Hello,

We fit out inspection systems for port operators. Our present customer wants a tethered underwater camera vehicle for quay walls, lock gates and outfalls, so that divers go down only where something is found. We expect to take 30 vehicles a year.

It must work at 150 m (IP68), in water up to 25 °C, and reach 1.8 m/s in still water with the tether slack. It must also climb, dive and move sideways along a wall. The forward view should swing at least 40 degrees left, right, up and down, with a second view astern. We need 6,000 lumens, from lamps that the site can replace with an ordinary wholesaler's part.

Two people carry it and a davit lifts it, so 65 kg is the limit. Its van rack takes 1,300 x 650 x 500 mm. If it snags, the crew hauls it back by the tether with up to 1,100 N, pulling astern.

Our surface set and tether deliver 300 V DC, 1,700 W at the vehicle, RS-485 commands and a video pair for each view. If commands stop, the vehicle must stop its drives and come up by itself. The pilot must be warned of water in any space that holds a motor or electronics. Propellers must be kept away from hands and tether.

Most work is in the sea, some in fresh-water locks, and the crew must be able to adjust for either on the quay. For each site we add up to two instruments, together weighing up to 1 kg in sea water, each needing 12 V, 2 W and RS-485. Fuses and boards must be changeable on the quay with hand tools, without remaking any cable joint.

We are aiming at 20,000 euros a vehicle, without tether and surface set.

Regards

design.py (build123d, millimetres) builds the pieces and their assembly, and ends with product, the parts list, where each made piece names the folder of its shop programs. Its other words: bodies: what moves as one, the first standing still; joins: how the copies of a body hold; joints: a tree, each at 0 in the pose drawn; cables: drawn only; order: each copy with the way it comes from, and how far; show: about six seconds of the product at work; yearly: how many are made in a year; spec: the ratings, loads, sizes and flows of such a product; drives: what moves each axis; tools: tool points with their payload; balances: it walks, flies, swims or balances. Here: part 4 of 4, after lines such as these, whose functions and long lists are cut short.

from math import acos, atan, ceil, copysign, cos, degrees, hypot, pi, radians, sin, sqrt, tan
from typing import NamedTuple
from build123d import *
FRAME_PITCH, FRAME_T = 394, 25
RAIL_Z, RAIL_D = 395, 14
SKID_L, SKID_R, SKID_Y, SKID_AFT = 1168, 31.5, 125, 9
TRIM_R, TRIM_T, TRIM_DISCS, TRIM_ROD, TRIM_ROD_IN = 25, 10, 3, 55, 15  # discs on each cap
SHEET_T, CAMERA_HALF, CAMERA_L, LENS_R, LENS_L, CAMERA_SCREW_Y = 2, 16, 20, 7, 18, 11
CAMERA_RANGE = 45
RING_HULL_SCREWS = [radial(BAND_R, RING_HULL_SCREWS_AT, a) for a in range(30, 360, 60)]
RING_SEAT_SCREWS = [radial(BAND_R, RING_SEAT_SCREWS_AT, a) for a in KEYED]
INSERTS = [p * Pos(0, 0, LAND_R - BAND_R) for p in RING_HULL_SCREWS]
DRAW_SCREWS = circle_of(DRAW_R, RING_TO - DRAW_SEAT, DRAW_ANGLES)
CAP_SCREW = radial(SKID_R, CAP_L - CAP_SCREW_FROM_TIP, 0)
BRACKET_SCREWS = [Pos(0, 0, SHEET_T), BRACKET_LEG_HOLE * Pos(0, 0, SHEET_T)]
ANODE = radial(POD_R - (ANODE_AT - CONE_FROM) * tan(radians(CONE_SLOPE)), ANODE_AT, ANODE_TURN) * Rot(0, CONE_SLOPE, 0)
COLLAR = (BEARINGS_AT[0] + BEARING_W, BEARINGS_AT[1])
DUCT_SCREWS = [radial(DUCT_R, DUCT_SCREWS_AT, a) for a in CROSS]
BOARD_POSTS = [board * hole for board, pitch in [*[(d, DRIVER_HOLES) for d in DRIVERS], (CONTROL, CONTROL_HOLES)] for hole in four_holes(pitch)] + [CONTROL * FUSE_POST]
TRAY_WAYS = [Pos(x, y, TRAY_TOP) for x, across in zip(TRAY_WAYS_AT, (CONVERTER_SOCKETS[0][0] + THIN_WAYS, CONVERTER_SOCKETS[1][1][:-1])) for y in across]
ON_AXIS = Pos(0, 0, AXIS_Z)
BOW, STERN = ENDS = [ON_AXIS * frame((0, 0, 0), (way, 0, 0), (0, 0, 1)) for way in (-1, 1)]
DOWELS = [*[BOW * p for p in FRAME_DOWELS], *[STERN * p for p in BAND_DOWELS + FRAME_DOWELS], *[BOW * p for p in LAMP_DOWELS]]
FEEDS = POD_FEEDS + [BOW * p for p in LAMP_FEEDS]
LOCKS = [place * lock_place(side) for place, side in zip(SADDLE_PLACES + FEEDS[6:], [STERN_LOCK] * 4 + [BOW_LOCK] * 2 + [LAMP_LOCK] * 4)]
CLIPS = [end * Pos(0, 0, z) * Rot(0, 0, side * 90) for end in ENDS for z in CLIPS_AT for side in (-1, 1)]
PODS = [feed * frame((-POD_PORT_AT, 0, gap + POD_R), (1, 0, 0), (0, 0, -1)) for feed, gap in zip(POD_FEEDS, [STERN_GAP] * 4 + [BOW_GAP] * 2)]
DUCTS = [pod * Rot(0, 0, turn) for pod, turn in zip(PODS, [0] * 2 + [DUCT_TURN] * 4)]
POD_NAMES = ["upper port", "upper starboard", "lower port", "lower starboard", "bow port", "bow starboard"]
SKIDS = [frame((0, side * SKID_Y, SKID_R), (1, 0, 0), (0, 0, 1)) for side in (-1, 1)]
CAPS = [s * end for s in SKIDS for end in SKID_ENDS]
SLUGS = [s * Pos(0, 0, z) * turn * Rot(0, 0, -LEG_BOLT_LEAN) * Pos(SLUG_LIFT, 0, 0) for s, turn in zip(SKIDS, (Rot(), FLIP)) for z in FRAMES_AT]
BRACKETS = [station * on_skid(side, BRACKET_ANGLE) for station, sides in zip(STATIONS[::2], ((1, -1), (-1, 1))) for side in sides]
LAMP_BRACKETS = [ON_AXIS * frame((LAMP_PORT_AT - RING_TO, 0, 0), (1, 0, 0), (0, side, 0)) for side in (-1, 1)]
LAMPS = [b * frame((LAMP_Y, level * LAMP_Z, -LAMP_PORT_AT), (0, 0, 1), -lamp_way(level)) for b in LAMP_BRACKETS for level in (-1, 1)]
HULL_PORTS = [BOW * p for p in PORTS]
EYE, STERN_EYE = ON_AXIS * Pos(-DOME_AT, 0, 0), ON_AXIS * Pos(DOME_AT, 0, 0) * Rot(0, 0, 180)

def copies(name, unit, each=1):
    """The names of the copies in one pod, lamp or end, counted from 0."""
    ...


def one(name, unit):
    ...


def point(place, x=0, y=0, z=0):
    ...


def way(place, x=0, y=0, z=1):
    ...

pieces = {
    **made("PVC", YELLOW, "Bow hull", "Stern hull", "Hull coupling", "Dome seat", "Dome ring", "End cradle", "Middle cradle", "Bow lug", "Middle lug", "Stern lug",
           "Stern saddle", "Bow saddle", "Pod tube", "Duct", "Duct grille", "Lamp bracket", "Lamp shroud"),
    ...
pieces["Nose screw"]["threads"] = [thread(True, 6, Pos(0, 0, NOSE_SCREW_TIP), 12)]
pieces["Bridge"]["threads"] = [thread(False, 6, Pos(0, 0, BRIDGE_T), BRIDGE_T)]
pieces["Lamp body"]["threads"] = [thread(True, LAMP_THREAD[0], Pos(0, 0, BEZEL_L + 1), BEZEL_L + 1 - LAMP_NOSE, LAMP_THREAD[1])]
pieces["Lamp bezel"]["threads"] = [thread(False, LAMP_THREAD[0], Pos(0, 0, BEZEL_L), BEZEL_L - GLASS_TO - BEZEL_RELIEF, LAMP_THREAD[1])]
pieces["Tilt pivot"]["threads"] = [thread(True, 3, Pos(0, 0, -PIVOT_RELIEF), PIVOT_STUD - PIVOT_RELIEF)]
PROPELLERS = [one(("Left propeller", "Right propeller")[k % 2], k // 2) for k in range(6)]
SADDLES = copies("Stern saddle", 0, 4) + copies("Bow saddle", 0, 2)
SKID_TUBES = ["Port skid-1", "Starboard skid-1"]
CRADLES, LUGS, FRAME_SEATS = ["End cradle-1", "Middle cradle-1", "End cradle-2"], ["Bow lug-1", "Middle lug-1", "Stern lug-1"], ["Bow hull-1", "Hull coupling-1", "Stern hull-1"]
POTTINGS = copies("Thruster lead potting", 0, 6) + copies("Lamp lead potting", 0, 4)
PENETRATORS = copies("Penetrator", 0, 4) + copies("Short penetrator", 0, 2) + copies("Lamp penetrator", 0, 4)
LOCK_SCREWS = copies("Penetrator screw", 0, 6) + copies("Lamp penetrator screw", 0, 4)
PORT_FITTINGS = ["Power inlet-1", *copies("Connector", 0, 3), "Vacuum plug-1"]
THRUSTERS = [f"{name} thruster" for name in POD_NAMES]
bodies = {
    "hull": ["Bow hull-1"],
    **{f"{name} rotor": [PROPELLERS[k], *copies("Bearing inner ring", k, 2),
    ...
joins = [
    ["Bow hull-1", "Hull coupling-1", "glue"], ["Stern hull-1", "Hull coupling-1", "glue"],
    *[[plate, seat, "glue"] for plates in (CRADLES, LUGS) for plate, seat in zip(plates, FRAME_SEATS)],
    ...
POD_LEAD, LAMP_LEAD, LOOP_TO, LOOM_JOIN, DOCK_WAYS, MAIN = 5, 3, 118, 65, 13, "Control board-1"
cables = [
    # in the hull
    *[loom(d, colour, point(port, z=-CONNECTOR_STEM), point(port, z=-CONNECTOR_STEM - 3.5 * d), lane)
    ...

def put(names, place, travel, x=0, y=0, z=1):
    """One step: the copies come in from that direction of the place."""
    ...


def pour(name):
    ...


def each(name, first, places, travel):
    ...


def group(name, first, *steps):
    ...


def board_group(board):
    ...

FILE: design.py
def thruster_steps(k):
    pod, name, n = PODS[k], POD_NAMES[k], lambda piece: one(piece, k)
    rings = list(zip(copies("Bearing inner ring", k, 2), copies("Bearing outer ring", k, 2)))
    past_skid = [way(pod) * -15, Vector(-120, 0, 0), Vector(0, copysign(200, pod.position.Y), 0)]
    inner_seal, outer_seal = copies("Shaft seal", k, 2)
    return [
        group(f"{name} shaft", n("Propeller shaft"), put(list(rings[0]), pod, 25, z=-1), put(n("Bearing spacer"), pod, 85), put(list(rings[1]), pod, 75), put(n("Drive pin"), pod, 20, y=1, z=0)),
        group(f"{name} motor", [n("Motor stator"), n("Motor rotor")], put(n("Shaft coupling"), pod, 20), put(n("Set screw"), pod, 12, x=1, z=0), put(n("Motor mount"), pod, 35),
              put(copies("Motor screw", k, 4), pod, 35)),
        board_group(n("Flood probe")),
        group(f"{name} nose", n("Nose cap"), put(one("Pod O-ring", 2 * k), pod, 15)),
        group(f"{name} nose screw", n("Nose screw"), put(n("Nose screw O-ring"), pod, 45)),
        group(f"{name} duct", n("Duct"), put(n("Duct grille"), pod, 15)),
        group(THRUSTERS[k], n("Tail cone"), put(n("Tail dowel"), pod, 25, z=-1), put(outer_seal, pod, 65, z=-1), put(n("Lantern ring"), pod, 60, z=-1), put(inner_seal, pod, 55, z=-1),
              put(n("Seal washer"), pod, 55, z=-1), put(f"@{name} shaft", pod, 110, z=-1), put(f"@{name} motor", pod, 30, z=-1), put(copies("Tie post", k, 3), pod, 110, z=-1),
              put(f"@{n('Flood probe').lower()}", pod, 30, z=-1), put(n("Bridge"), pod, 15, z=-1), put(copies("Bridge screw", k, 3), pod, 20, z=-1),
              put(one("Pod O-ring", 2 * k + 1), pod, 150, z=-1), put(n("Duct spider"), pod, 50), put(n("Propeller pin"), pod, 65, y=1, z=0), put(PROPELLERS[k], pod, 35),
              put(n("Propeller cone"), pod, 20), put(n("Propeller nut"), pod, 15), put(f"@{name} duct", pod, 55), *each("Duct screw", 4 * k, [DUCTS[k] * p for p in DUCT_SCREWS], 45),
              put(n("Anode"), DUCTS[k] * ANODE, 15), put(n("Anode screw"), DUCTS[k] * ANODE, 20)),
        put(f"@{THRUSTERS[k]}", pod, 150),  # its two plugs, which hang out of the empty tube, are plugged in first
        put(f"@{name} nose", pod, 20, z=-1) if k < 4 else {"put": [f"@{name} nose"], "path": past_skid}, put(f"@{name} nose screw", pod, 55, z=-1),
    ]


def penetrator_steps(k):
    feed = FEEDS[k]
    return [group(f"penetrator {k + 1}", PENETRATORS[k], put(one("Penetrator O-ring", k), feed, 45), put(one("Stem O-ring", k), feed, 10), pour(POTTINGS[k])),
            put(f"@penetrator {k + 1}", feed, 55, z=-1), put(LOCK_SCREWS[k], LOCKS[k], 25)]


def pod_steps(k):  # saddle and tube are welded on a PTFE setting pin, stepped like the penetrator, which keeps the cement out of the bores
    return [put(SADDLES[k], FEEDS[k], 45), put(one("Pod tube", k), FEEDS[k], 40)]


def cap_steps(k):
    discs = [put(disc, CAPS[k], 50, z=-1) for disc in copies("Trim disc", k, TRIM_DISCS)]
    return [group(f"cap {k + 1}", one("Skid cap", k), put(one("Trim rod", k), CAPS[k], 20, z=-1), *discs, put(one("Trim washer", k), CAPS[k], 15, z=-1),
                  put(one("Trim nut", k), CAPS[k], 15, z=-1)),
            put(f"@cap {k + 1}", CAPS[k], 75), put(one("Skid cap screw", k), CAPS[k] * CAP_SCREW, 25)]


def skid_steps(k):
    tube, (middle, stern) = SKIDS[k], copies("Ballast slug", k, 2)
    return [
        group(SKID_TUBES[k].lower(), SKID_TUBES[k], put(middle, tube, 620), put(one("Bow ballast slug", k), tube, 260, z=-1), put(stern, tube, 230)),
        put(f"@{SKID_TUBES[k].lower()}", SLUGS[3 * k], 90, x=-1, z=0), put(copies("Skid bolt", k, 3), SLUGS[3 * k], 90, x=-1, z=0),
        *[put([one(piece, k), one(piece, k + 2)], BRACKETS[k] * place, 40)
          for piece, place in (("Skid bracket", Pos()), ("Bracket skid bolt", BRACKET_SCREWS[0]), ("Bracket leg bolt", BRACKET_SCREWS[1]))],
    ]


def bracket_steps(k):  # the shrouds are welded to it on two setting pins through the penetrators' holes
    return [group(f"lamp pair {k + 1}", one("Lamp bracket", k), *[put(shroud, LAMP_BRACKETS[k], 40, x=1, y=level, z=0) for shroud, level in zip(copies("Lamp shroud", k, 2), (-1, 1))]),
            put(f"@lamp pair {k + 1}", DOWELS[6 + k], 40)]


def lamp_steps(k):
    lamp, n = LAMPS[k], lambda piece: one(piece, k)
    return [
        group(f"lamp {k + 1}", n("Lamp body"), put(n("Lamp cut-out"), lamp, 75, z=-1), put(copies("Socket post", k, 2), lamp, 80, z=-1)),
        put(f"@lamp {k + 1}", lamp, 75), *penetrator_steps(6 + k),
        put(n("Lamp socket"), lamp, 75, z=-1),  # it is wired outside, and the slack lies behind it
        put(copies("Socket screw", k, 2), lamp, 80, z=-1), put(n("Reflector"), lamp, 50, z=-1), put(n("Halogen bulb"), lamp, 70, z=-1), put(n("Lamp O-ring"), lamp, 20, z=-1),
        group(f"bezel {k + 1}", n("Lamp bezel"), put(n("Lamp glass"), lamp, 25)), put(f"@bezel {k + 1}", lamp, 30, z=-1),
    ]


def dome_steps(k):
    """Seat, dome and ring go onto a bulkhead."""
    return [put(f"@seat {k + 1}", ENDS[k], 70), put(copies("Seat screw", k, 4), ENDS[k], 30, z=-1), put(one("Dome", k), ENDS[k], 120), put(one("Dome ring", k), ENDS[k], 150),
            *each("Ring screw", k * RING_SCREWS + len(RING_HULL_SCREWS), [ENDS[k] * p for p in RING_SEAT_SCREWS], 60)]


def closing_steps(k):
    return [put(copies("Draw screw", k, len(DRAW_SCREWS)), ENDS[k], 75), *each("Ring screw", k * RING_SCREWS, [ENDS[k] * p for p in RING_HULL_SCREWS], 60)]


def probe_steps(k):
    end, n = ENDS[k], 1 - k
    return [put(copies("Probe post", n, 3), end, 15, z=-1), put(f"@flood probe-{7 + n}", end, 15, z=-1), put(copies("Probe screw", n, 3), end, 30, z=-1)]


def seat_group(k):
    rings = copies("Hull O-ring", k, 3)
    return group(f"seat {k + 1}", one("Dome seat", k), put(rings[1], ENDS[k], 25, z=-1), put(rings[0], ENDS[k], 15, z=-1), put(rings[2], ENDS[k], 15))


RING_SCREWS = len(RING_HULL_SCREWS + RING_SEAT_SCREWS)
order = [
    {"put": ["Hull coupling-1"]}, put("Clocking pin-1", STERN, 70), put("Bow hull-1", BOW, 40), put("Stern hull-1", STERN, 40), *each("Frame dowel", 0, DOWELS, 30),
    *each("Hull insert", 0, [end * p for end in ENDS for p in INSERTS], 20), put(copies("Tether eye insert", 0, 2), ON_AXIS, 20),
    *[step for k in range(6) for step in pod_steps(k)], *bracket_steps(0), *bracket_steps(1), put(CRADLES, ON_AXIS, 80, z=-1), put(LUGS, ON_AXIS, 40),
    # all welds now cure for two days with the hull open; then the setting pins are drawn and the bores are gauged, and only then does any seal go in
    *[step for k in range(6) for step in penetrator_steps(k)], *[put(one("Loom clip", k), clip, 20, x=-1, z=0) for k, clip in enumerate(CLIPS)],
    group("rail", "Rail-1", put("Rail bush-1", BOW, 15)),  # the bush is set with threadlocker; the rail goes in with its drain downward
    put("Eye socket-1", ON_AXIS, 35), put("@rail", STERN, 830), put("Rail washer-1", BOW, 15), put("Rail screw-1", BOW, 25),
    put(["Lifting eye-1", "Tether eye-1"], ON_AXIS, 30), put(copies("Tether eye screw", 0, 2), ON_AXIS, 70),
    *[step for k, port in enumerate(HULL_PORTS) for step in (put(one("Port O-ring", k), port, 40), put(PORT_FITTINGS[k], port, 60))],
    *[put(one(piece, k), port, 20, z=-1) for k, port in enumerate(HULL_PORTS[:4]) for piece in ("Connector washer", "Connector nut")],
    put(copies("Connector cap", 0, 4), BOW, 25),
    *skid_steps(0), *skid_steps(1),
    *[step for k in range(6) for step in thruster_steps(k)],
    *[step for k in range(4) for step in lamp_steps(k)],
    *[board_group(one("Driver board", k)) for k in range(3)], board_group(MAIN), board_group("Flood probe-7"), board_group("Flood probe-8"), seat_group(0), seat_group(1),
    group("camera mount", "Pan bracket-1", put(["Servo case-1", "Servo horn-1"], EYE, 45, z=-1), put(copies("Servo screw", 0, 2), EYE, 30, z=-1), put("Yoke-1", EYE, 20),
          put(copies("Horn screw", 0, 2), EYE, 80), put("Tilt bush-1", EYE, 12, y=1, z=0), put(["Servo case-2", "Servo horn-2"], EYE, 30, y=1, z=0),
          put(copies("Servo screw", 1, 2), EYE, 30, y=1, z=0), put("Camera carrier-1", EYE, 45, x=-1, z=0), put("Tilt pivot-1", EYE, 20, y=-1, z=0), put("Pivot nut-1", EYE, 10, y=1, z=0),
          put(copies("Horn screw", 1, 2), EYE, 65, y=-1, z=0), put("Camera lead bush-1", EYE, 8, x=1, z=0),
          put("Camera-1", EYE, 45, x=-1, z=0), put(copies("Camera screw", 0, 2), EYE, 25, x=1, z=0)),
    group("stern camera", "Stern camera bracket-1", put("Camera lead bush-2", STERN, 8, z=-1), put("Camera-2", STERN, 20), put(copies("Camera screw", 1, 2), STERN, 30, z=-1)),
    group("stern end", "Stern bulkhead-1", *probe_steps(1), put("Dock socket-1", STERN, 30, z=-1), put(copies("Dock screw", 1, 2), STERN, 20), put("@stern camera", STERN, 40),
          put(copies("Foot screw", 1, 2), STERN, 70), *dome_steps(1)),
    group("bow bulkhead", "Bulkhead-1", put("Grommet-1", BOW, 10), *probe_steps(0)),
    group("rack", "Tray-1", put([*copies("Board standoff", 0, len(BOARD_POSTS)), "Earth stud-1"], ON_AXIS, 40, z=-1), put(copies("Tray nut", 0, 2), BOW, 10, z=-1),
          put(copies("Tray nut", 1, 2), STERN, 10, z=-1), put(copies("Tray grommet", 0, len(TRAY_WAYS)), ON_AXIS, 30), put("Earth lug-1", ON_AXIS, 30), put("Earth nut-1", ON_AXIS, 30),
          put(["Lamp converter-1", "Heat sink-1", "Desiccant-1"], ON_AXIS, 30, z=-1), put(["Thermistor-1", "Motor converter-1"], ON_AXIS, 45, z=-1),
          put([*copies("Converter screw", 0, 4), *copies("Heat sink screw", 0, 4)], ON_AXIS, 60),
          *[put(f"@driver board-{k + 1}", ON_AXIS, 40) for k in range(3)], put(f"@{MAIN.lower()}", ON_AXIS, 40), put(copies("Board screw", 0, len(BOARD_POSTS)), ON_AXIS, 40),
          put("Fan-1", ON_AXIS, 45), put("Fan guard-1", ON_AXIS, 20), put(copies("Fan screw", 0, 4), ON_AXIS, 45),
          put("Dock plug-1", ON_AXIS, 40), put(copies("Dock screw", 0, 2), ON_AXIS, 40, z=-1),
          put("Runner-1", STERN, 30), put(copies("Runner screw", 0, 2), STERN, 30), put("@bow bulkhead", BOW, 40), put(copies("Tray screw", 0, 2), BOW, 15),
          put("@camera mount", BOW, 20), put(copies("Foot screw", 0, 2), BOW, 70), *dome_steps(0)),
    put("@stern end", STERN, 150), *closing_steps(1),  # the hull's leads are plugged into its dock at the open mouth
    put("@rack", BOW, 850), *closing_steps(0),  # for a fuse or the desiccant, only this drawer comes out
    *[step for k in range(4) for step in cap_steps(k)],
]

SPIN = 1080
product = {
    "name": "Tethered underwater camera vehicle (ROV)",
    "yearly": 30,
    "pieces": pieces,
    "bodies": bodies,
    "joins": joins,
    "joints": [
        *[{"name": THRUSTERS[k], "type": "hinge", "on": "hull", "moves": f"{POD_NAMES[k]} rotor", "at": point(pod, z=COLLAR[0]), "axis": way(pod)} for k, pod in enumerate(PODS)],
        {"name": "camera pan", "type": "hinge", "on": "hull", "moves": "yoke", "at": point(EYE), "axis": [0, 0, 1], "range": [-CAMERA_RANGE, CAMERA_RANGE]},
        {"name": "camera tilt", "type": "hinge", "on": "yoke", "moves": "camera", "at": point(EYE), "axis": [0, 1, 0], "range": [-CAMERA_RANGE, CAMERA_RANGE]},
    ],
    "drives": [
        # direct drive: 0.06 N m an ampere; of 0.42 N m the seals take 0.03, and the rest gives about 60 N at rest and 42 N at 1.8 m/s, of which the grilles take about 9; the peak is the 9 A limit
        *[{"joint": THRUSTERS[k], "by": [one("Motor stator", k), one("Motor rotor", k)], "rated": 0.42, "peak": 0.54, "speed": 30000} for k in range(6)],
        *[{"joint": joint, "by": [one("Servo case", k), one("Servo horn", k)], "rated": 0.12, "peak": 0.34, "speed": 45} for k, joint in enumerate(("camera pan", "camera tilt"))],
    ],
    "tools": [{"on": "Camera-1", "at": point(EYE, -LENS_L), "payload_kg": 0.05}],
    "balances": True,  # it swims
    "cables": cables,
    "order": order,
    "show": [
        {"light": True, "seconds": 0.5},
        {"move": {THRUSTERS[4]: SPIN, THRUSTERS[5]: -SPIN, "camera tilt": -CAMERA_RANGE}, "seconds": 1.5, "steady": True},  # dive, looking down
        {"move": {**{THRUSTERS[k]: SPIN * (1, -1)[k % 2] for k in range(4)}, "camera tilt": 30, "camera pan": -CAMERA_RANGE}, "seconds": 1.5, "steady": True},  # ahead
        {"move": {**{THRUSTERS[k]: SPIN * (0, -2)[k % 2] for k in range(4)}, "camera tilt": -20, "camera pan": CAMERA_RANGE}, "seconds": 1.5, "steady": True},  # turn on the spot
        {"move": {THRUSTERS[4]: 0, THRUSTERS[5]: 0, "camera tilt": 0, "camera pan": 0}, "seconds": 1, "steady": True},  # rise
    ],
    "spec": {
        "size": [SKID_L, 558, None],
        "grams": 57000, "volts": 300, "watts": 1700, "ip": 68,
        "loads": [{"on": "Lifting eye-1", "newtons": 560, "way": [0, 0, 1]}, {"on": "Tether eye-1", "newtons": 1100, "way": [1, 0, 0]},
                  {"on": "Rail-1", "newtons": 280, "way": [0, 0, 1], "at": [-FRAME_PITCH / 2, 0, RAIL_Z]}],  # one of two carriers
    },
}
